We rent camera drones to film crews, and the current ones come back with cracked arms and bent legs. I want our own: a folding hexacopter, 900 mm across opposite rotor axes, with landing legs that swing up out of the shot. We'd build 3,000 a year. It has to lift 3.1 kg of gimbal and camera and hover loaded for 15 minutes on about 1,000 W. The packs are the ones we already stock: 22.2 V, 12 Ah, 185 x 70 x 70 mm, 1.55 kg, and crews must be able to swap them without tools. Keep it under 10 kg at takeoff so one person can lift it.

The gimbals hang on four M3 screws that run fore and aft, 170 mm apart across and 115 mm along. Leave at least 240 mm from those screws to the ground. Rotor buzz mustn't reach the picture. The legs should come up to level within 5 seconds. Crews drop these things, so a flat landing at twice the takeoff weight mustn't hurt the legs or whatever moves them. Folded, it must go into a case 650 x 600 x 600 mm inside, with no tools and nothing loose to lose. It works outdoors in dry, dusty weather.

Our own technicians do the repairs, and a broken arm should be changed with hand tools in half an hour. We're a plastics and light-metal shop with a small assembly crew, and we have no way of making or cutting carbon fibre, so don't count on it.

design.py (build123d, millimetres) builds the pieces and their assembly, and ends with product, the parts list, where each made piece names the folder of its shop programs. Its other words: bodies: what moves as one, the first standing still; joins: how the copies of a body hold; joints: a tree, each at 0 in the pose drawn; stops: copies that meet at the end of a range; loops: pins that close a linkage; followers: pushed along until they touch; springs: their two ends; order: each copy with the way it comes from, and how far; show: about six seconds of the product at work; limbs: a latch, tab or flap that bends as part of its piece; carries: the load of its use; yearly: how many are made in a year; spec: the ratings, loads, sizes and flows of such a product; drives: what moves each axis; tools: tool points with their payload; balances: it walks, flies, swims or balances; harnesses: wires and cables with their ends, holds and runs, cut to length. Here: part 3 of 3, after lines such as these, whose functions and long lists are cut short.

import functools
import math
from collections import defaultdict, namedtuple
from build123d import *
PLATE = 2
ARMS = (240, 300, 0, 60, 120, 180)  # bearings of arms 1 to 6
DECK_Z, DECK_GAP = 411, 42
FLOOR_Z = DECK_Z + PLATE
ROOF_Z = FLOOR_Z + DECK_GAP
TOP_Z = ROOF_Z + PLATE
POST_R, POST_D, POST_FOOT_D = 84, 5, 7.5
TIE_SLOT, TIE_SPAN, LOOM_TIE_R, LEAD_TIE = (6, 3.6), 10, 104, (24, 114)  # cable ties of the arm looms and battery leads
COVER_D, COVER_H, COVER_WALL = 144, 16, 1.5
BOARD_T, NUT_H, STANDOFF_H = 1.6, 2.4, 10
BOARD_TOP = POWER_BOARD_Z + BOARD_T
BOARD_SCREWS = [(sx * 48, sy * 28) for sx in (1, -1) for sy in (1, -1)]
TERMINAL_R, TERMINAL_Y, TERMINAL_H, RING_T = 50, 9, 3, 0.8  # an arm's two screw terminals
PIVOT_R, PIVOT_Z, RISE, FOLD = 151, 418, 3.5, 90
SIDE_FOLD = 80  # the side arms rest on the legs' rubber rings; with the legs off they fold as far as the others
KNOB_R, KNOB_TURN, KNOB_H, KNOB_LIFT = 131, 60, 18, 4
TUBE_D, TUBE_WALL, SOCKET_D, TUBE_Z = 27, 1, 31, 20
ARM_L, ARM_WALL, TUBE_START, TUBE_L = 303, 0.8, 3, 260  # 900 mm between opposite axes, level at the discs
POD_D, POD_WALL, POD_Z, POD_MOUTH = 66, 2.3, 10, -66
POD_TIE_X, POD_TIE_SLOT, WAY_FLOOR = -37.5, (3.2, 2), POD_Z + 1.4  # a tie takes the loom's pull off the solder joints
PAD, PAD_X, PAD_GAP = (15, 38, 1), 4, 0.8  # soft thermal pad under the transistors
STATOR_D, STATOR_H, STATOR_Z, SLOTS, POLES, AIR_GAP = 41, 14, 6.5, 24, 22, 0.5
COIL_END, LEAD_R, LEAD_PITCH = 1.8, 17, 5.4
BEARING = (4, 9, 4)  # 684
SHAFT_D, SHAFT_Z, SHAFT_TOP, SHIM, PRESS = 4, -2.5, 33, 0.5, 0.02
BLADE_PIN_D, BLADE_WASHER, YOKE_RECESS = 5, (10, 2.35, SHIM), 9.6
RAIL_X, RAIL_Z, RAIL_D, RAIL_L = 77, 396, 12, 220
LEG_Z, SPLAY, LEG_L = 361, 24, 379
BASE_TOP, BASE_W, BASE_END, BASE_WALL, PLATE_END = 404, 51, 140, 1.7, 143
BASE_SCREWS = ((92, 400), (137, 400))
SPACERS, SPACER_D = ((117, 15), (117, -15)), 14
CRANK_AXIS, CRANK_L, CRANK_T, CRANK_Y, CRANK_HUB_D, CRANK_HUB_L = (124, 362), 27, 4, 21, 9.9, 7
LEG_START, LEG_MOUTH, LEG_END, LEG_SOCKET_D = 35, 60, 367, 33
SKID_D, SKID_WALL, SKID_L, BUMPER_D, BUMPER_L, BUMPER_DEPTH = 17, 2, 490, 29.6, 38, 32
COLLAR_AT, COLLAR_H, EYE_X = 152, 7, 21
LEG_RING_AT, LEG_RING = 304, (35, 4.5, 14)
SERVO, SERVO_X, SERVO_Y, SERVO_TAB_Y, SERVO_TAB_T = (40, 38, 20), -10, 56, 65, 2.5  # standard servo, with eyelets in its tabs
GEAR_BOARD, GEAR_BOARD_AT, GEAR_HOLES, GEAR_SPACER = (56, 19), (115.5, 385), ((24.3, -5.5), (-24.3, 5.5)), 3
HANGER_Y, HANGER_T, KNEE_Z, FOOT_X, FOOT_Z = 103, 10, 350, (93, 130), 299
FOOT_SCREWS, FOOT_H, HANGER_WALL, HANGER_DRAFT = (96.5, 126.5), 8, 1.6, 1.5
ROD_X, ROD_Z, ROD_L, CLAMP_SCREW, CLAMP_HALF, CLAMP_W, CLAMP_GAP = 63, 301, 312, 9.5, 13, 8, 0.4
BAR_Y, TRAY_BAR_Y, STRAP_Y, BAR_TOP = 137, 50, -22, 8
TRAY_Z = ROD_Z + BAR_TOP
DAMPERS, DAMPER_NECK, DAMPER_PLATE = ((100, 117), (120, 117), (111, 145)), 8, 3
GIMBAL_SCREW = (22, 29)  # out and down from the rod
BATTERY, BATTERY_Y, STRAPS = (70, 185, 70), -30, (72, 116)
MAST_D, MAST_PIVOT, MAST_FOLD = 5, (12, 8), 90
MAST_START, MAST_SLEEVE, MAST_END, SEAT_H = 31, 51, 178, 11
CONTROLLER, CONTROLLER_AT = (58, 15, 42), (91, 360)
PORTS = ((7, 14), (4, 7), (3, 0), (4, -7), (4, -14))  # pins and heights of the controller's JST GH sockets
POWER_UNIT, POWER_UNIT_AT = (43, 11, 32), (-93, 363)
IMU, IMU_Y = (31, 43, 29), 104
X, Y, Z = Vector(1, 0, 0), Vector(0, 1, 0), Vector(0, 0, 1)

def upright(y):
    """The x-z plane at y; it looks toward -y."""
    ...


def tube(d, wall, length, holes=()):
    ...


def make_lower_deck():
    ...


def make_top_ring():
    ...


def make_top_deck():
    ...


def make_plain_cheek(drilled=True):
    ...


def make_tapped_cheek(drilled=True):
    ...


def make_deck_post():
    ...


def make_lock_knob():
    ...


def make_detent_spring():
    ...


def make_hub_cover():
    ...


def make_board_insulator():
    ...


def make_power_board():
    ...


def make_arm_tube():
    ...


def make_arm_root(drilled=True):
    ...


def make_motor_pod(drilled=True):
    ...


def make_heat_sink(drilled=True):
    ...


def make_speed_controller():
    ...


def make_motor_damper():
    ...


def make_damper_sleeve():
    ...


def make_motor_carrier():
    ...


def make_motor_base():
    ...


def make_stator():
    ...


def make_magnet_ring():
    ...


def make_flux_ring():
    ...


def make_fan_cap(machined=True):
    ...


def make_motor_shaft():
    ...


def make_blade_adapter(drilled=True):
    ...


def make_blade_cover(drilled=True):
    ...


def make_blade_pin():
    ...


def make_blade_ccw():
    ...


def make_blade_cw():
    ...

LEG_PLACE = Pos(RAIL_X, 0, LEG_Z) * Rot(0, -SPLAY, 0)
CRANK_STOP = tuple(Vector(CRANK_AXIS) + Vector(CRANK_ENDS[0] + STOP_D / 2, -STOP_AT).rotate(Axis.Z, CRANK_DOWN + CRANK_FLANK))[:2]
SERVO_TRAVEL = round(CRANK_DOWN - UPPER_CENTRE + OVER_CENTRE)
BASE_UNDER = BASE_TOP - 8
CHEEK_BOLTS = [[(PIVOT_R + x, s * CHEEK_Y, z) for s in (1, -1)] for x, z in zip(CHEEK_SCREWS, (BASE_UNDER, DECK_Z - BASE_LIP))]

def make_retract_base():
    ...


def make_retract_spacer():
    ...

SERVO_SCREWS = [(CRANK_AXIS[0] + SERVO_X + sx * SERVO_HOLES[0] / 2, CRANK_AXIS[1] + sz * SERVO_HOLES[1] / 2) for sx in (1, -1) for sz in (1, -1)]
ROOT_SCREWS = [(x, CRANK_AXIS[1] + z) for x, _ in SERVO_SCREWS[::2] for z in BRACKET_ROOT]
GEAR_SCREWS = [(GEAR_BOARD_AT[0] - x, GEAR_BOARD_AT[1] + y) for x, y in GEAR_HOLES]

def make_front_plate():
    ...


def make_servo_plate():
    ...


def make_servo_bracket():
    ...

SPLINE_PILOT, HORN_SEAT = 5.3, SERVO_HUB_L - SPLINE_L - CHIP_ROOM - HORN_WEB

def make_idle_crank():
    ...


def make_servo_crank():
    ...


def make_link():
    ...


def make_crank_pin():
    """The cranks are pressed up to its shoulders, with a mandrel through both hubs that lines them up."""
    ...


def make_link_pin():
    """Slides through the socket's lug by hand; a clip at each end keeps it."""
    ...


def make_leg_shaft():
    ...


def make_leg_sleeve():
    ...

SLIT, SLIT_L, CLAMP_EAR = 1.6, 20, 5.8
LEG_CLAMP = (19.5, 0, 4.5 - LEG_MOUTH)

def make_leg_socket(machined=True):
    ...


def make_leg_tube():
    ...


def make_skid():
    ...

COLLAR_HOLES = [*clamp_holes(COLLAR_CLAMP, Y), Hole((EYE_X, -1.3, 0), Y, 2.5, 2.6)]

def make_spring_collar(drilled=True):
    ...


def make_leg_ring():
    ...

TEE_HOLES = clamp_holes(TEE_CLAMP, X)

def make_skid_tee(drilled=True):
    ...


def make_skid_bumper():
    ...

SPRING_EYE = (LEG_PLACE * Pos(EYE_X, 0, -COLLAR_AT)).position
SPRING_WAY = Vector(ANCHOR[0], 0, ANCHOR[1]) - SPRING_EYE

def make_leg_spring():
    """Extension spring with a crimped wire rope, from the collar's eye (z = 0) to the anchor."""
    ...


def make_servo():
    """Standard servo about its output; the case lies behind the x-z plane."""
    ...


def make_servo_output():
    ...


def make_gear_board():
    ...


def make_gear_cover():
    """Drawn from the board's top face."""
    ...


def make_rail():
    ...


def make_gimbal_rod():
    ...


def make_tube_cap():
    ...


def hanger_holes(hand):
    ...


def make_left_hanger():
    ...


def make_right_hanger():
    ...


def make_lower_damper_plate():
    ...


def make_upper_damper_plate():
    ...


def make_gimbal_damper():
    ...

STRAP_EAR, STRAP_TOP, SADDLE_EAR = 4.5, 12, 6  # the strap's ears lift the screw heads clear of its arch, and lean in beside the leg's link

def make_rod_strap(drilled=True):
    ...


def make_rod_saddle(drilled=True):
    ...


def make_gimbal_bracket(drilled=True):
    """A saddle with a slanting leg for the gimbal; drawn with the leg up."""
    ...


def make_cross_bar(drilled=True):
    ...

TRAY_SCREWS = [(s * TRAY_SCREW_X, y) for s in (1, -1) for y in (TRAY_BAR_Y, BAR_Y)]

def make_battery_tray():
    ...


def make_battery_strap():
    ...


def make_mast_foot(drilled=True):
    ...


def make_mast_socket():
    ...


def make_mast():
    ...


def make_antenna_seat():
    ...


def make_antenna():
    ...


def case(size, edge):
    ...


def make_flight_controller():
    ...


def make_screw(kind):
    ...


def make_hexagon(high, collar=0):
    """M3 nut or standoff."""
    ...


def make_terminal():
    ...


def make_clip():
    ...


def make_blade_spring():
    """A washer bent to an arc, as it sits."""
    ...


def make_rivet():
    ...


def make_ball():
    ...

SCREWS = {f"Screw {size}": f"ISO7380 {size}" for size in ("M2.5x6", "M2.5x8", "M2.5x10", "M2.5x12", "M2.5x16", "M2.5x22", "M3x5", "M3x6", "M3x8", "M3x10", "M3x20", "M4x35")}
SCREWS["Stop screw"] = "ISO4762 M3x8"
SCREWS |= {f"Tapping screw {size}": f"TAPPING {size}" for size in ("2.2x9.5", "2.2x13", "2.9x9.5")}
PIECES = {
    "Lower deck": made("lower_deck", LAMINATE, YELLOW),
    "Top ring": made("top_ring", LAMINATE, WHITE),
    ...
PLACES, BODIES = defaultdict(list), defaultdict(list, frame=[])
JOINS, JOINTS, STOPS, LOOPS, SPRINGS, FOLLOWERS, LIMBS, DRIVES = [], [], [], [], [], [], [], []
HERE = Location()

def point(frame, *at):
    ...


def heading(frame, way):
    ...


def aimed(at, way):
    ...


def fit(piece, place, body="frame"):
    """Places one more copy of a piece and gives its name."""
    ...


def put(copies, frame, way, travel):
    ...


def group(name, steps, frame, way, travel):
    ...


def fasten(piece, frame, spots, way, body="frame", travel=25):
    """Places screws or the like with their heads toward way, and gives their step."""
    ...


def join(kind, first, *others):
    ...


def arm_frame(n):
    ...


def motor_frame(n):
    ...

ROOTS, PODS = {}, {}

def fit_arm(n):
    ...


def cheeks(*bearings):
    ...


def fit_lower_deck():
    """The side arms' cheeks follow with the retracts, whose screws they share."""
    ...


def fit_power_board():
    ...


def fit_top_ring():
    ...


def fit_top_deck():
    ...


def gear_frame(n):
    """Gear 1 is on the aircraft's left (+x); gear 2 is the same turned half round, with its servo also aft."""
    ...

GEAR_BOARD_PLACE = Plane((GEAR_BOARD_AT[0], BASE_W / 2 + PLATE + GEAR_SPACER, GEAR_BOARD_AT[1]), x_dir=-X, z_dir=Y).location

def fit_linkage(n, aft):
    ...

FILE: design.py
def fit_retract(n):
    at, aft, half = gear_frame(n), 1 if n == 1 else -1, BASE_W / 2
    back = Y * aft

    def plate(piece, s):
        return fit(piece, at * upright(s * (half + PLATE / 2) + PLATE / 2).location)

    def plate_screws(s):
        return fasten("Screw M3x8", at, [(x, s * (half + PLATE), z) for x, z in (*BASE_SCREWS, (RAIL_X, LEG_Z))], Y * s)

    def sleeve(s):
        return put(fit("Leg sleeve", at * aimed((RAIL_X, s * (half - 0.1), LEG_Z), Y * -s)), at, -back, 60)

    brackets = [fit("Servo bracket", at * Pos(x, aft * (half + PLATE), CRANK_AXIS[1]) * Rot(0, 0, 90 * aft)) for x, _ in SERVO_SCREWS[::2]]
    steps = [{"put": [plate("Servo plate", aft)]}, put(brackets, at, back, 10), fasten("Screw M2.5x6", at, [(x, aft * half, z) for x, z in ROOT_SCREWS], -back),
             fasten("Stop screw", at, [(CRANK_STOP[0], aft * half, CRANK_STOP[1])], -back), fasten("Lock nut", at, [(CRANK_STOP[0], aft * (half + PLATE), CRANK_STOP[1])], back)]
    if n == 1:
        steps += [fasten("Board spacer", at, [(x, half + PLATE, z) for x, z in GEAR_SCREWS], Y), put(fit("Gear board", GEAR_BOARD_PLACE), at, Y, 25),
                  put(fit("Gear cover", GEAR_BOARD_PLACE * Pos(0, 0, BOARD_T)), at, Y, 25), fasten("Tapping screw 2.2x13", at, [(x, half, z) for x, z in GEAR_SCREWS], -Y)]
    servo = fit("Servo", at * Pos(CRANK_AXIS[0], aft * SERVO_Y, CRANK_AXIS[1]) * Rot(180 * (n - 1), 0, 0))
    steps += [put(fit("Retract base", at), at, -back, 10), put(fit("Leg shaft", at * aimed((RAIL_X, -half, LEG_Z), Y)), at, -back, 60), plate_screws(aft),
              sleeve(aft), *group(f"linkage {n}", fit_linkage(n, aft), at, -back, 70), sleeve(-aft), put(plate("Front plate", -aft), at, -back, 15), plate_screws(-aft),
              put([servo, f"Servo output-{n}"], at, back, 25),
              fasten("Screw M2.5x10", at, [(x, aft * (SERVO_TAB_Y + SERVO_TAB_T), z) for x, z in SERVO_SCREWS], back, travel=35),
              fasten("Screw M3x8", at, [(CRANK_AXIS[0], aft * (CRANK_Y + HORN_SEAT), CRANK_AXIS[1])], -back, f"crank {n}", 90),  # through the idle crank's hub
              put(fit("Rail", at * aimed((RAIL_X, -RAIL_L / 2, RAIL_Z), Y)), at, -back, RAIL_L),
              fasten("Retract spacer", at, [(x, y, BASE_TOP) for x, y in SPACERS], Z)]
    join("glue", f"Rail-{n}", f"Retract base-{n}")
    return [*group(f"retract {n}", steps, at, -Z, 20), fasten("Screw M3x20", at, [(x, y, BASE_UNDER) for x, y in SPACERS], -Z),
            fasten("Nut", at, [(x, y, FLOOR_Z) for x, y in SPACERS], Z), put(cheeks(180 * (n - 1)), HERE, Z, 50),
            fasten("Screw M2.5x22", at, CHEEK_BOLTS[0], -Z), fasten("Screw M2.5x12", at, CHEEK_BOLTS[1], -Z)]


def fit_leg(n):
    at, body, aft = gear_frame(n) * LEG_PLACE, f"leg {n}", Rot(0, 0, 180 * (n - 1))
    collar_at, tee_at = at * Pos(0, 0, -COLLAR_AT), at * Pos(0, 0, -LEG_L) * aft
    strut, collar, tee = fit("Leg tube", at * Pos(0, 0, -LEG_END), body), fit("Spring collar", collar_at, body), fit("Skid tee", tee_at, body)
    ring, skid = fit("Leg ring", at * Pos(0, 0, -LEG_RING_AT - LEG_RING[2] / 2), body), fit("Skid", tee_at * aimed((0, -SKID_L / 2, 0), Y), body)
    bumpers = [fasten("Skid bumper", tee_at, [(0, s * (SKID_L / 2 - BUMPER_DEPTH), 0)], Y * s, body, 40) for s in (1, -1)]
    for clamp in (collar, tee, f"Leg socket-{n}"):
        join("clamp", clamp, strut)
    join("press", ring, strut)
    join("glue", skid, tee)
    join("press", skid, *[step["put"][0] for step in bumpers])
    spring = fit("Leg spring", gear_frame(n) * Plane(SPRING_EYE, x_dir=Y.cross(SPRING_WAY), z_dir=SPRING_WAY).location)
    SPRINGS.append({"copy": spring, "from": [body, point(gear_frame(n), SPRING_EYE)], "to": ["frame", point(gear_frame(n), SPRING_EYE + SPRING_WAY)]})
    steps = [{"put": [strut]}, put(collar, at, Z, 130), put(ring, at, -Z, 80), put(tee, at, -Z, 30), put(skid, at, Y, 270), *bumpers,
             fasten("Screw M2.5x12", collar_at, [COLLAR_HOLES[0].at], -Y, body), fasten("Screw M2.5x12", tee_at, [TEE_HOLES[0].at], -X, body)]
    return [*group(body, steps, at, -Z, 40), fasten("Screw M2.5x12", at, [Vector(LEG_CLAMP) - Y * CLAMP_EAR], -Y, body), {"put": [spring], "in_place": "opened"}]


def fit_caps(tubes, x, z, length):
    steps = [fasten("Tube cap", HERE, [(x, s * length / 2, z), (-x, s * length / 2, z)], Y * s) for s in (1, -1)]
    for step in steps:
        for cap, holder in zip(step["put"], tubes):
            join("press", cap, holder)
    return steps


def corner_plates(piece, z):
    """One plate serves all four corners, turned over where needed."""
    return [fit(piece, Pos(0, 0, z + DAMPER_PLATE / 2) * turn * Pos(0, 0, -DAMPER_PLATE / 2)) for turn in (Rot(0, 0, 0), Rot(180, 0, 0), Rot(0, 180, 0), Rot(0, 0, 180))]


def fit_gimbal_frame():
    signs = [(sx, sy) for sx in (1, -1) for sy in (1, -1)]
    hangers = []
    for sx, sy in signs:
        at, hand = Rot(0, 0, 90 + 90 * sy) * Pos(0, -HANGER_Y, 0), -sx * sy
        copy = fit("Left hanger" if hand > 0 else "Right hanger", at)
        join("clamp", copy, "Rail-1" if sx > 0 else "Rail-2")
        hangers += [put(copy, at, -Y, 60), fasten("Screw M2.5x12", at, [hanger_holes(hand)[1].at], -Z, travel=15)]

    def clamp_screws(ys, z):
        return [(sx * ROD_X + t * CLAMP_SCREW, y, z) for y in ys for sx, t in signs]

    def under(piece, ys):
        return [fit(piece, Pos(sx * ROD_X, y, ROD_Z) * Rot(0, 0, 90 - 90 * sx) * Rot(180, 0, 0)) for y in ys for sx in (1, -1)]

    bars = [fit("Cross bar", Pos(0, y, ROD_Z)) for y in (TRAY_BAR_Y, BAR_Y, -BAR_Y)]
    rods = [fit("Gimbal rod", aimed((sx * ROD_X, -ROD_L / 2, ROD_Z), Y)) for sx in (1, -1)]
    uppers, lowers = corner_plates("Upper damper plate", TRAY_Z), corner_plates("Lower damper plate", FOOT_Z - DAMPER_PLATE)
    for bar in bars:
        join("clamp", bar, *rods)
    dampers = []
    for (sx, sy), upper, lower in zip(signs, uppers, lowers):
        for x, y in DAMPERS:
            dampers.append(fit("Gimbal damper", Pos(sx * x, sy * y, (FOOT_Z + TRAY_Z) / 2)))
            join("snap", dampers[-1], upper, lower)
    steps = [{"put": [fit("Battery tray", Pos(0, 0, TRAY_Z))]}, put(bars[:2], HERE, -Z, 10),
             fasten("Screw M2.5x8", HERE, [(x, y, TRAY_Z + PLATE) for x, y in TRAY_SCREWS], Z), put(rods, HERE, -Z, 15), put(bars[2], HERE, Z, 15),
             put(under("Rod saddle", (TRAY_BAR_Y, BAR_Y)) + under("Gimbal bracket", (-BAR_Y, STRAP_Y)), HERE, -Z, 15), put(uppers, HERE, Z, 10),
             put([fit("Rod strap", Pos(sx * ROD_X, STRAP_Y, ROD_Z)) for sx in (1, -1)], HERE, Z, 15),
             fasten("Screw M2.5x16", HERE, clamp_screws((BAR_Y, -BAR_Y), TRAY_Z + DAMPER_PLATE), Z), fasten("Screw M2.5x12", HERE, clamp_screws((TRAY_BAR_Y,), TRAY_Z), Z),
             fasten("Screw M2.5x10", HERE, clamp_screws((STRAP_Y,), ROD_Z + STRAP_EAR), Z), *fit_caps(rods, ROD_X, ROD_Z, ROD_L),
             put(dampers, HERE, -Z, 12), put(lowers, HERE, -Z, 6)]
    return [*hangers, *fit_caps(["Rail-1", "Rail-2"], RAIL_X, RAIL_Z, RAIL_L), *group("gimbal frame", steps, HERE, -Z, 30),
            fasten("Screw M2.5x10", HERE, [(sx * x, sy * (HANGER_Y - HANGER_T / 2), FOOT_Z - DAMPER_PLATE) for sx, sy in signs for x in FOOT_SCREWS], -Z)]


def fit_avionics():
    steps = [put(fit("Inertial unit", Pos(0, IMU_Y, FLOOR_Z + IMU[2] / 2)), HERE, Z, 100)]
    join("glue", "Inertial unit-1", "Lower deck-1")  # double-sided foam tape, as on the two boxes below
    for piece, size, (x, z), holder in (("Flight controller", CONTROLLER, CONTROLLER_AT, "Left hanger-1"), ("Power unit", POWER_UNIT, POWER_UNIT_AT, "Right hanger-2")):
        steps.append(put(fit(piece, Pos(x, -HANGER_Y - size[1] / 2, z)), HERE, -Y, 40))
        join("glue", piece + "-1", holder)
    return steps


def fit_battery():
    pack = fit("Battery", Pos(0, BATTERY_Y + BATTERY[1] / 2, TRAY_Z + PLATE + BATTERY[2] / 2))
    straps = [fit("Battery strap", Pos(0, y, TRAY_Z + (PLATE + BATTERY[2]) / 2)) for y in STRAPS]
    for strap in straps:
        join("tie", strap, pack, "Battery tray-1")
    return [put(pack, HERE, Y, 220), {"put": straps, "in_place": "wound"}]


def groups_first(steps):
    """The same steps with every group that is built aside named before the group that takes it."""
    flat = []
    for step in steps:
        if "group" in step:
            flat += groups_first([inner for inner in step["steps"] if "group" in inner])
            step = {**step, "steps": [inner for inner in step["steps"] if "group" not in inner]}
        flat.append(step)
    return flat


SIX = range(1, 7)
ORDER = groups_first([
    *fit_lower_deck(), *fit_retract(1), *fit_retract(2),
    *fit_power_board(), *fit_gimbal_frame(), *fit_leg(1), *fit_leg(2), *[step for n in SIX for step in fit_arm(n)], *fit_avionics(),
    put(fit("Hub cover", Pos(0, 0, FLOOR_Z)), HERE, Z, 100),
    fasten("Screw M3x5", HERE, [(x, y, FLOOR_Z + COVER_H) for x, y in BOARD_SCREWS], Z),
    *fit_top_ring(), *fit_top_deck(), *fit_battery(),
])

# ---------------------------------------------------------------- wiring
# VBAT, 22.2 V from the pack: AWG6 leads and a pair of 150 A bullets to the power board; AWG14 to each speed controller, AWG16 on to its motor.
# AVIONICS, behind its own 3 A fuse: the power unit, which gives 7.4 V to flight controller, inertial unit and antenna.
# LEGS, behind its own 4 A fuse: the gear board, with a switched 6 V 4 A converter for each servo (3.5 A stalled) and 3.3 V apart for its logic.
# GIMBAL, behind its own 8 A fuse: the free XT30 socket.
# The flight controller commands the speed controllers and the gear board with pulses of 3.3 V.
# The pilot stops the motors by radio, and cuts all power at the bullets behind the hub.
# Power wires are 200 C silicone wire, good for 21 A (AWG16), 28 A (AWG14) and 91 A (AWG6) without end.
ARM_AMPS = 22.5  # a motor's full 500 W; its controller allows the 38 A of peak torque for seconds only
PHASE_AMPS = round(ARM_AMPS * math.sqrt(2 / 3), 1)  # each phase conducts for two thirds of the time
MAIN_AMPS = 90  # a steady climb at 8.2 kg; the 135 A peak empties the pack in five minutes, before the leads have warmed by 90 K


def spot(at, way, frame=HERE, word="out", **more):
    return {"at": point(frame, *at), word: heading(frame, way), **more}


def hold(at, way, frame=HERE, **more):
    return spot(at, way, frame, "along", **more)


def pads(board, ref, **more):
    return {"board": board, "ref": ref, **more}


def controller_port(k):
    pins, z = PORTS[k]
    at = (CONTROLLER_AT[0] - CONTROLLER[0] / 2, -HANGER_Y - CONTROLLER[1] / 2, CONTROLLER_AT[1] + z)
    return spot(at, -X, on="Flight controller-1", by=f"JST GH {pins}", row=[0, 1, 0], keyed="labelled ports")


def power_unit_lead(rise):
    return spot((POWER_UNIT_AT[0] + POWER_UNIT[0] / 2, -HANGER_Y - POWER_UNIT[1] / 2, POWER_UNIT_AT[1] + rise), X, on="Power unit-1", by="lead", row=[0, 1, 0])


def motor_leads(n):
    """Long enough to be soldered before the board goes in; the slack lies in a loop above it. Two are swapped on the clockwise motors."""
    at, pod = motor_frame(n), arm_frame(n) * Pos(ARM_L, 0, POD_Z + BOARD_T)
    coils = spot((0, LEAD_R, STATOR_Z - COIL_END), -Z, at, on=f"Stator-{n}", by="lead", row=heading(at, X), pitch=2.6)
    loop = [point(pod, x, y, 5) for x, y in ((-6, 12), (-12, 2), (-7, -7), (2, -4))]
    return {"name": f"Motor {n}", "after": f"@motor {n}", "ends": {"coils": coils, "bridge": pads(f"Speed controller-{n}", "J3", out=heading(at, -X))},
            "runs": [["coils", 68, *loop, "bridge"]],
            "wires": [[phase, f"coils.{k if n % 2 else 4 - k}", f"bridge.{k}", "AWG16 black silicone", PHASE_AMPS] for k, phase in enumerate("UVW", 1)]}


def arm_loom(n):
    """Soldered to its board on the bench and fed, lugs first, through pod, tube and root; the slack for the fold lies in the tube."""
    at, hub, board = arm_frame(n), Rot(0, 0, ARMS[n - 1]), f"Speed controller-{n}"
    plugged = f"Screw M4x35-{n}"
    ends = {"supply": pads(board, "J1", out=heading(at, -X)), "pulse": pads(board, "J2", out=heading(at, -X)), "command": pads("Power board-1", f"J{n}3", after=plugged)}
    for name, s, k in (("plus", -1, 2 * n - 1), ("minus", 1, 2 * n)):
        ends[name] = spot((TERMINAL_R, s * TERMINAL_Y, BOARD_TOP + TERMINAL_H), X, hub, on=f"Terminal-{k}", by="ring M3", row=[0, 0, 1], after=plugged)
    return {"name": f"Arm {n}", "after": board, "ends": ends,
            "holds": {"pod": hold((ARM_L + POD_TIE_X, 0, WAY_FLOOR + 3.6), X, at, tie=PODS[n]),
                      "hub": hold((LOOM_TIE_R, 0, FLOOR_Z + 3.6), X, hub, tie="Lower deck-1", after=plugged)},
            "runs": [["supply", 17, "pod"], ["pulse", 22, "pod"], {"via": ["pod", 339, point(at, 120, 0, TUBE_Z), point(at, 0, 0, TUBE_Z), "hub"], "cover": "braid"},
                     ["hub", 47, "plus"], ["hub", 47, "minus"], ["hub", 55, point(hub, POST_R, 5, FLOOR_Z + 11), "command"]],
            "wires": [["VBAT", "plus.1", "supply.1", "AWG14 red silicone", ARM_AMPS], ["GND", "minus.1", "supply.2", "AWG14 black silicone", ARM_AMPS],
                      [f"M{n}>PWM", "command.1", "pulse.1", "AWG26 orange", 0.01], ["GND", "command.2", "pulse.2", "AWG26 brown", 0.01]]}


def pair(name, ends, via, size, amps, plus="VBAT", pins=((1, 1), (2, 2)), **more):
    """A red and a black supply wire; pins: of plus and of minus, at the first and the last end."""
    wires = [[net, f"{via[0]}.{a}", f"{via[-1]}.{b}", f"{size} {colour} silicone", amps] for net, colour, (a, b) in zip((plus, "GND"), ("red", "black"), pins)]
    return {"name": name, "ends": ends, "runs": [via], "wires": wires, **more}


def bus_cable(name, unit, port, via, after, holds, **plug):
    cores = [[net, str(k), str(k), colour, 0.4] for k, (net, colour) in enumerate((("+7V4", "red"), ("CANH", "white"), ("CANL", "green"), ("GND", "black")), 1)]
    return {"name": name, "after": after, "ends": {"unit": unit, "port": controller_port(port) | plug}, "holds": holds, "runs": [["unit", *via, "port"]],
            "cables": [{"kind": "4x0.08 twisted pair cable", "d": 2.6, "from": "unit", "to": "port", "cores": cores}]}


def servo_lead(n, signal, via, holds):
    """Ends in a latching JST XA, which fits neither the supply's XT30 nor the command's JST GH."""
    at = (CRANK_AXIS[0] + SERVO_X - SERVO[0] / 2, (SERVO_Y + SERVO[1] - 8) * (3 - 2 * n), CRANK_AXIS[1])
    ends = {"servo": spot(at, -X, gear_frame(n), on=f"Servo-{n}", by="lead", row=[0, 0, 1]), "board": pads("Gear board-1", f"J{n}", keyed="labelled ports")}
    return {"name": f"Servo {n}", "after": "@retract 2", "ends": ends, "holds": holds, "runs": [{"via": ["servo", *via, "board"], "cover": "twisted"}],
            "wires": [[net, f"servo.{k}", f"board.{k}", "AWG24 " + colour, 1.2] for k, (net, colour) in enumerate((("GND", "brown"), ("+6V_" + signal, "red"), (signal, "orange")), 1)]}


def battery_leads(net, colour, ref, side):
    """One pole: tied under the deck, with its spark-free 8 mm bullet in the open behind the hub."""
    x, pack_end = side * LEAD_TIE[0], BATTERY_Y + BATTERY[1]
    plug = {"by": "bullet", "at": [x, pack_end + 20, DECK_Z - 11], "amps": 150, "mm2": 14, "keyed": "plus is a pin and minus a socket"}
    wire = f"AWG6 {colour} silicone"
    return [{"name": f"Main {colour}", "after": "@power board", "ends": {"board": pads("Power board-1", ref, out=[0, 0, -1]), "plug": {**plug, "out": [0, -1, 0], "mates": f"Pack {colour}.plug"}},
             "holds": {"deck": hold((x, LEAD_TIE[1], DECK_Z - 3.7), Y, tie="Lower deck-1")},
             "runs": [["board", 92, "deck", 48, "plug"]], "wires": [[net, "board.1", "plug.1", wire, MAIN_AMPS]]},
            {"name": f"Pack {colour}", "after": "Battery-1", "ends": {"plug": {**plug, "out": [0, 1, 0], "mates": f"Main {colour}.plug"}, "pack": spot((x, pack_end, TRAY_Z + 32), Y, on="Battery-1", by="lead")},
             "runs": [["plug", 135, "pack"]], "wires": [[net, "plug.1", "pack.1", wire, MAIN_AMPS]]}]


COVER_TOP = FLOOR_Z + COVER_H
HARNESSES = [
    *[harness(n) for n in SIX for harness in (motor_leads, arm_loom)],
    *battery_leads("VBAT", "red", "J1", -1), *battery_leads("GND", "black", "J6", 1),
    pair("Avionics supply", {"board": pads("Power board-1", "J3"), "unit": power_unit_lead(7)},
         ["board", 140, [-8, -78, 452], [-48, -58, 440], [-66, -58, 412], "rail", 60, [-56, -100, 376], "unit"], "AWG18", 0.5, "AVIONICS", ((2, 2), (1, 1)), after="Hub cover-1",
         holds={"rail": hold((8.5 - RAIL_X, -78, RAIL_Z - 2), -Y, tie="Rail-2")}),
    pair("Gear supply", {"board": pads("Power board-1", "J4"), "gear": pads("Gear board-1", "J4")},
         ["board", 130, [36, -10, 448], [62, 22, 438], [86, 40, 414], "rail", 70, [104, 74, 392], "gear"], "AWG22", 2.2, "LEGS", ((2, 2), (1, 1)), after="Hub cover-1",
         holds={"rail": hold((RAIL_X + 7.7, 56, RAIL_Z), Y, tie="Rail-1")}),
    servo_lead(1, "LEFT", [100, [85, 84, 368], [100, 80, 378], [132, 70, 383]], {}),
    servo_lead(2, "RIGHT", [97, [-62, 80, 380], "right", 52, "left", 128, [77, 76, 386], [122, 72, 386]],
               {name: hold((x, 70, DECK_Z - 1.5), X, by="tape", on="Lower deck-1") for name, x in (("right", -25), ("left", 25))}),
    {"name": "Motor commands", "after": "Flight controller-1", "ends": {"port": controller_port(0), "board": pads("Power board-1", "J2")},
     "holds": {"deck": hold((17, -86, DECK_Z - 1.6), -X, tie="Lower deck-1")}, "runs": [{"via": ["port", 70, "deck", 75, [0, -50, 395], "board"], "cover": "braid"}],
     "wires": [[f"M{n}", f"port.{n}", f"board.{n}", "AWG28 orange", 0.01] for n in SIX] + [["GND", "port.7", "board.7", "AWG28 brown", 0.06]]},
    {"name": "Gear command", "after": "Flight controller-1", "ends": {"port": controller_port(2), "board": pads("Gear board-1", "J3")},
     "holds": {name: hold((RAIL_X - 7, y, RAIL_Z), Y, tie="Rail-1") for name, y in (("fore", -80), ("aft", 45))},
     "runs": [{"via": ["port", 65, [48, -98, 372], "fore", 135, [62, 0, 391], "aft", 85, [80, 62, 384], [115, 62, 382], "board"], "cover": "twisted"}],
     "wires": [["GND", "port.1", "board.1", "AWG26 brown", 0.01], ["GEAR", "port.3", "board.3", "AWG26 orange", 0.01]]},
    bus_cable("Controller supply", power_unit_lead(-5), 1, [85, "right", 35, "left", 70], "Power unit-1",
              {name: hold((x, -96.5, DECK_Z - 1.4), X, tie="Lower deck-1") for name, x in (("right", -17), ("left", 17))}),
    bus_cable("Inertial bus", spot((8, IMU_Y - IMU[1] / 2, COVER_TOP + 6), -Y, on="Inertial unit-1", by="lead"), 3, [75, "cover", 115, [72, -20, 432], [84, -38, 412], "rail", 115, [76, -84, 384], [40, -95, 358]], "Hub cover-1",
              {"cover": hold((32, 18, COVER_TOP + 1.4), Vector(0.6, -0.8, 0), by="tape", on="Hub cover-1"), "rail": hold((RAIL_X + 7.4, -58, RAIL_Z), -Y, tie="Rail-1")}),
    bus_cable("Antenna bus", spot((0, 0, TOP_Z + MAST_END + 2), -Z, on="Antenna-1", by="lead"), 4,
              [272, [0, 0, TOP_Z + 20], [0, 0, ROOF_Z - 3], [16, -10, 434], "spoke", 95, [76, -44, 430], "rail", 125, [60, -84, 402], [34, -98, 352]], "@top deck",
              {"spoke": hold((56, -14, ROOF_Z - 1.4), X, tie="Top deck-1"), "rail": hold((RAIL_X, -68, RAIL_Z + 7.4), -Y, tie="Rail-1")}, fitted_in_place=True),
]


# ---------------------------------------------------------------- a flight, then folding for transport
def flying(turns, gear):
    return {**{f"rotor {n}": 360 * turns for n in SIX}, "retract 1": gear, "retract 2": gear}


SHOW = [
    {"move": flying(1, 0), "seconds": 0.7, "steady": True},
    {"move": flying(5, SERVO_TRAVEL), "seconds": 1.5, "steady": True},
    {"move": flying(7, SERVO_TRAVEL), "seconds": 0.8, "steady": True},
    {"move": flying(11, 0), "seconds": 1.5, "steady": True},
    {"move": {"mast fold": MAST_FOLD, **{f"lock {n}": KNOB_TURN for n in SIX}}, "seconds": 0.8},
    {"move": {f"arm fold {n}": FOLD if bearing % 180 else SIDE_FOLD for n, bearing in zip(SIX, ARMS)}
     | {f"blade fold {n}{letter}": s * (-1) ** n * 90 for n in SIX for letter, s in (("a", -1), ("b", 1))}, "seconds": 1.5},
]

if __name__ == "__main__":
    lower_deck = make_lower_deck()
    top_ring = make_top_ring()
    top_deck = make_top_deck()
    plain_cheek = make_plain_cheek()
    tapped_cheek = make_tapped_cheek()
    deck_post = make_deck_post()
    lock_knob = make_lock_knob()
    detent_spring = make_detent_spring()
    hub_cover = make_hub_cover()
    power_board = make_power_board()
    board_insulator = make_board_insulator()
    arm_tube = make_arm_tube()
    arm_root = make_arm_root()
    motor_pod = make_motor_pod()
    heat_sink = make_heat_sink()
    speed_controller = make_speed_controller()
    motor_damper = make_motor_damper()
    damper_sleeve = make_damper_sleeve()
    motor_carrier = make_motor_carrier()
    motor_base = make_motor_base()
    flux_ring = make_flux_ring()
    fan_cap = make_fan_cap()
    motor_shaft = make_motor_shaft()
    blade_adapter = make_blade_adapter()
    blade_cover = make_blade_cover()
    blade_pin = make_blade_pin()
    blade_ccw = make_blade_ccw()
    blade_cw = make_blade_cw()
    retract_base = make_retract_base()
    retract_spacer = make_retract_spacer()
    front_plate = make_front_plate()
    servo_plate = make_servo_plate()
    servo_bracket = make_servo_bracket()
    idle_crank = make_idle_crank()
    servo_crank = make_servo_crank()
    link = make_link()
    crank_pin = make_crank_pin()
    link_pin = make_link_pin()
    leg_shaft = make_leg_shaft()
    leg_sleeve = make_leg_sleeve()
    leg_socket = make_leg_socket()
    leg_tube = make_leg_tube()
    skid = make_skid()
    spring_collar = make_spring_collar()
    leg_ring = make_leg_ring()
    skid_tee = make_skid_tee()
    skid_bumper = make_skid_bumper()
    gear_board = make_gear_board()
    gear_cover = make_gear_cover()
    rail = make_rail()
    gimbal_rod = make_gimbal_rod()
    tube_cap = make_tube_cap()
    left_hanger = make_left_hanger()
    right_hanger = make_right_hanger()
    lower_damper_plate = make_lower_damper_plate()
    upper_damper_plate = make_upper_damper_plate()
    gimbal_damper = make_gimbal_damper()
    rod_strap = make_rod_strap()
    rod_saddle = make_rod_saddle()
    gimbal_bracket = make_gimbal_bracket()
    cross_bar = make_cross_bar()
    battery_tray = make_battery_tray()
    mast_foot = make_mast_foot()
    mast_socket = make_mast_socket()
    mast = make_mast()
    antenna_seat = make_antenna_seat()
    stator = make_stator()
    magnet_ring = make_magnet_ring()
    bearing_outer = tube(BEARING[1], 1.5, BEARING[2])
    bearing_inner = tube(BEARING[0] + 1.6, 0.8, BEARING[2])
    shim = tube(5.5, 0.72, SHIM)
    thermal_pad = case(PAD, 0)
    servo = make_servo()
    servo_output = make_servo_output()
    leg_spring = make_leg_spring()
    battery = case(BATTERY, 1.5)
    battery_strap = make_battery_strap()
    flight_controller = make_flight_controller()
    power_unit = case(POWER_UNIT, 2)
    inertial_unit = case(IMU, 1.5)
    antenna = make_antenna()
    standoff = make_hexagon(STANDOFF_H)
    terminal = make_terminal()
    board_spacer = tube(5, 1.15, GEAR_SPACER)
    detent_ball = make_ball()
    clip = make_clip()
    rivet = make_rivet()
    nut = make_hexagon(NUT_H)
    lock_nut = make_hexagon(NUT_H, 1.6)
    washer = tube(7, 1.9, SHIM)
    blade_washer = tube(*BLADE_WASHER)
    blade_spring = make_blade_spring()
    screws = {name: make_screw(standard) for name, standard in SCREWS.items()}
    assembly = Compound(children=[
        *[place * lower_deck for place in PLACES["Lower deck"]],  # Lower deck
        *[place * top_ring for place in PLACES["Top ring"]],  # Top ring
        *[place * top_deck for place in PLACES["Top deck"]],  # Top deck
        *[place * plain_cheek for place in PLACES["Plain cheek"]],  # Plain cheek
        *[place * tapped_cheek for place in PLACES["Tapped cheek"]],  # Tapped cheek
        *[place * deck_post for place in PLACES["Deck post"]],  # Deck post
        *[place * lock_knob for place in PLACES["Lock knob"]],  # Lock knob
        *[place * detent_spring for place in PLACES["Detent spring"]],  # Detent spring
        *[place * hub_cover for place in PLACES["Hub cover"]],  # Hub cover
        *[place * power_board for place in PLACES["Power board"]],  # Power board
        *[place * board_insulator for place in PLACES["Board insulator"]],  # Board insulator
        *[place * arm_tube for place in PLACES["Arm tube"]],  # Arm tube
        *[place * arm_tube for place in PLACES["Dark arm tube"]],  # Dark arm tube
        *[place * arm_root for place in PLACES["Arm root"]],  # Arm root
        *[place * arm_root for place in PLACES["Red arm root"]],  # Red arm root
        *[place * arm_root for place in PLACES["Dark arm root"]],  # Dark arm root
        *[place * motor_pod for place in PLACES["Motor pod"]],  # Motor pod
        *[place * motor_pod for place in PLACES["Red motor pod"]],  # Red motor pod
        *[place * motor_pod for place in PLACES["Dark motor pod"]],  # Dark motor pod
        *[place * heat_sink for place in PLACES["Heat sink"]],  # Heat sink
        *[place * speed_controller for place in PLACES["Speed controller"]],  # Speed controller
        *[place * motor_damper for place in PLACES["Motor damper"]],  # Motor damper
        *[place * damper_sleeve for place in PLACES["Damper sleeve"]],  # Damper sleeve
        *[place * motor_carrier for place in PLACES["Motor carrier"]],  # Motor carrier
        *[place * motor_base for place in PLACES["Motor base"]],  # Motor base
        *[place * flux_ring for place in PLACES["Flux ring"]],  # Flux ring
        *[place * fan_cap for place in PLACES["Fan cap"]],  # Fan cap
        *[place * motor_shaft for place in PLACES["Motor shaft"]],  # Motor shaft
        *[place * blade_adapter for place in PLACES["Blade adapter"]],  # Blade adapter
        *[place * blade_cover for place in PLACES["Blade cover"]],  # Blade cover
        *[place * blade_pin for place in PLACES["Blade pin"]],  # Blade pin
        *[place * blade_ccw for place in PLACES["Blade ccw"]],  # Blade ccw
        *[place * blade_ccw for place in PLACES["Dark blade ccw"]],  # Dark blade ccw
        *[place * blade_cw for place in PLACES["Blade cw"]],  # Blade cw
        *[place * blade_cw for place in PLACES["Dark blade cw"]],  # Dark blade cw
        *[place * retract_base for place in PLACES["Retract base"]],  # Retract base
        *[place * retract_spacer for place in PLACES["Retract spacer"]],  # Retract spacer
        *[place * front_plate for place in PLACES["Front plate"]],  # Front plate
        *[place * servo_plate for place in PLACES["Servo plate"]],  # Servo plate
        *[place * servo_bracket for place in PLACES["Servo bracket"]],  # Servo bracket
        *[place * idle_crank for place in PLACES["Idle crank"]],  # Idle crank
        *[place * servo_crank for place in PLACES["Servo crank"]],  # Servo crank
        *[place * link for place in PLACES["Link"]],  # Link
        *[place * crank_pin for place in PLACES["Crank pin"]],  # Crank pin
        *[place * link_pin for place in PLACES["Link pin"]],  # Link pin
        *[place * leg_shaft for place in PLACES["Leg shaft"]],  # Leg shaft
        *[place * leg_sleeve for place in PLACES["Leg sleeve"]],  # Leg sleeve
        *[place * leg_socket for place in PLACES["Leg socket"]],  # Leg socket
        *[place * leg_tube for place in PLACES["Leg tube"]],  # Leg tube
        *[place * skid for place in PLACES["Skid"]],  # Skid
        *[place * spring_collar for place in PLACES["Spring collar"]],  # Spring collar
        *[place * leg_ring for place in PLACES["Leg ring"]],  # Leg ring
        *[place * skid_tee for place in PLACES["Skid tee"]],  # Skid tee
        *[place * skid_bumper for place in PLACES["Skid bumper"]],  # Skid bumper
        *[place * gear_board for place in PLACES["Gear board"]],  # Gear board
        *[place * gear_cover for place in PLACES["Gear cover"]],  # Gear cover
        *[place * rail for place in PLACES["Rail"]],  # Rail
        *[place * gimbal_rod for place in PLACES["Gimbal rod"]],  # Gimbal rod
        *[place * tube_cap for place in PLACES["Tube cap"]],  # Tube cap
        *[place * left_hanger for place in PLACES["Left hanger"]],  # Left hanger
        *[place * right_hanger for place in PLACES["Right hanger"]],  # Right hanger
        *[place * lower_damper_plate for place in PLACES["Lower damper plate"]],  # Lower damper plate
        *[place * upper_damper_plate for place in PLACES["Upper damper plate"]],  # Upper damper plate
        *[place * gimbal_damper for place in PLACES["Gimbal damper"]],  # Gimbal damper
        *[place * rod_strap for place in PLACES["Rod strap"]],  # Rod strap
        *[place * rod_saddle for place in PLACES["Rod saddle"]],  # Rod saddle
        *[place * gimbal_bracket for place in PLACES["Gimbal bracket"]],  # Gimbal bracket
        *[place * cross_bar for place in PLACES["Cross bar"]],  # Cross bar
        *[place * battery_tray for place in PLACES["Battery tray"]],  # Battery tray
        *[place * mast_foot for place in PLACES["Mast foot"]],  # Mast foot
        *[place * mast_socket for place in PLACES["Mast socket"]],  # Mast socket
        *[place * mast for place in PLACES["Mast"]],  # Mast
        *[place * antenna_seat for place in PLACES["Antenna seat"]],  # Antenna seat
        *[place * stator for place in PLACES["Stator"]],  # Stator
        *[place * magnet_ring for place in PLACES["Magnet ring"]],  # Magnet ring
        *[place * bearing_outer for place in PLACES["Bearing outer"]],  # Bearing outer
        *[place * bearing_inner for place in PLACES["Bearing inner"]],  # Bearing inner
        *[place * shim for place in PLACES["Shim"]],  # Shim
        *[place * thermal_pad for place in PLACES["Thermal pad"]],  # Thermal pad
        *[place * servo for place in PLACES["Servo"]],  # Servo
        *[place * servo_output for place in PLACES["Servo output"]],  # Servo output
        *[place * leg_spring for place in PLACES["Leg spring"]],  # Leg spring
        *[place * battery for place in PLACES["Battery"]],  # Battery
        *[place * battery_strap for place in PLACES["Battery strap"]],  # Battery strap
        *[place * flight_controller for place in PLACES["Flight controller"]],  # Flight controller
        *[place * power_unit for place in PLACES["Power unit"]],  # Power unit
        *[place * inertial_unit for place in PLACES["Inertial unit"]],  # Inertial unit
        *[place * antenna for place in PLACES["Antenna"]],  # Antenna
        *[place * standoff for place in PLACES["Standoff"]],  # Standoff
        *[place * terminal for place in PLACES["Terminal"]],  # Terminal
        *[place * board_spacer for place in PLACES["Board spacer"]],  # Board spacer
        *[place * detent_ball for place in PLACES["Detent ball"]],  # Detent ball
        *[place * clip for place in PLACES["Clip"]],  # Clip
        *[place * rivet for place in PLACES["Rivet"]],  # Rivet
        *[place * nut for place in PLACES["Nut"]],  # Nut
        *[place * lock_nut for place in PLACES["Lock nut"]],  # Lock nut
        *[place * washer for place in PLACES["Washer"]],  # Washer
        *[place * blade_washer for place in PLACES["Blade washer"]],  # Blade washer
        *[place * blade_spring for place in PLACES["Blade spring"]],  # Blade spring
        *[place * screws["Screw M2.5x6"] for place in PLACES["Screw M2.5x6"]],  # Screw M2.5x6
        *[place * screws["Screw M2.5x8"] for place in PLACES["Screw M2.5x8"]],  # Screw M2.5x8
        *[place * screws["Screw M2.5x10"] for place in PLACES["Screw M2.5x10"]],  # Screw M2.5x10
        *[place * screws["Screw M2.5x12"] for place in PLACES["Screw M2.5x12"]],  # Screw M2.5x12
        *[place * screws["Screw M2.5x16"] for place in PLACES["Screw M2.5x16"]],  # Screw M2.5x16
        *[place * screws["Screw M2.5x22"] for place in PLACES["Screw M2.5x22"]],  # Screw M2.5x22
        *[place * screws["Screw M3x5"] for place in PLACES["Screw M3x5"]],  # Screw M3x5
        *[place * screws["Screw M3x6"] for place in PLACES["Screw M3x6"]],  # Screw M3x6
        *[place * screws["Screw M3x8"] for place in PLACES["Screw M3x8"]],  # Screw M3x8
        *[place * screws["Screw M3x10"] for place in PLACES["Screw M3x10"]],  # Screw M3x10
        *[place * screws["Screw M3x20"] for place in PLACES["Screw M3x20"]],  # Screw M3x20
        *[place * screws["Screw M4x35"] for place in PLACES["Screw M4x35"]],  # Screw M4x35
        *[place * screws["Stop screw"] for place in PLACES["Stop screw"]],  # Stop screw
        *[place * screws["Tapping screw 2.2x9.5"] for place in PLACES["Tapping screw 2.2x9.5"]],  # Tapping screw 2.2x9.5
        *[place * screws["Tapping screw 2.2x13"] for place in PLACES["Tapping screw 2.2x13"]],  # Tapping screw 2.2x13
        *[place * screws["Tapping screw 2.9x9.5"] for place in PLACES["Tapping screw 2.9x9.5"]],  # Tapping screw 2.9x9.5
    ])

product = {
    "name": "Folding hexacopter, 900 mm, with retracting landing gear",
    "yearly": 3000,
    "pieces": PIECES,
    "bodies": dict(BODIES),
    "joins": JOINS,
    "joints": sorted(JOINTS, key=lambda joint: (joint["on"] != "frame", joint["on"].startswith("rotor"))),
    "stops": STOPS,
    "loops": LOOPS,
    "springs": SPRINGS,
    "followers": FOLLOWERS,
    "limbs": LIMBS,
    "drives": DRIVES,
    # The payload hangs on all four brackets
    "tools": [{"on": "Gimbal bracket-1", "at": [0, (STRAP_Y - BAR_Y) / 2, ROD_Z - GIMBAL_SCREW[1]], "payload_kg": 3.1}],
    "carries": [{"on": [f"Gimbal bracket-{n}" for n in (1, 2, 3, 4)], "newtons": 31}],
    "balances": True,
    "harnesses": HARNESSES,
    "order": ORDER,
    "show": SHOW,
    "spec": {"grams": 5140, "volts": 22.2, "watts": 1000, "run_hours": 0.25},
}
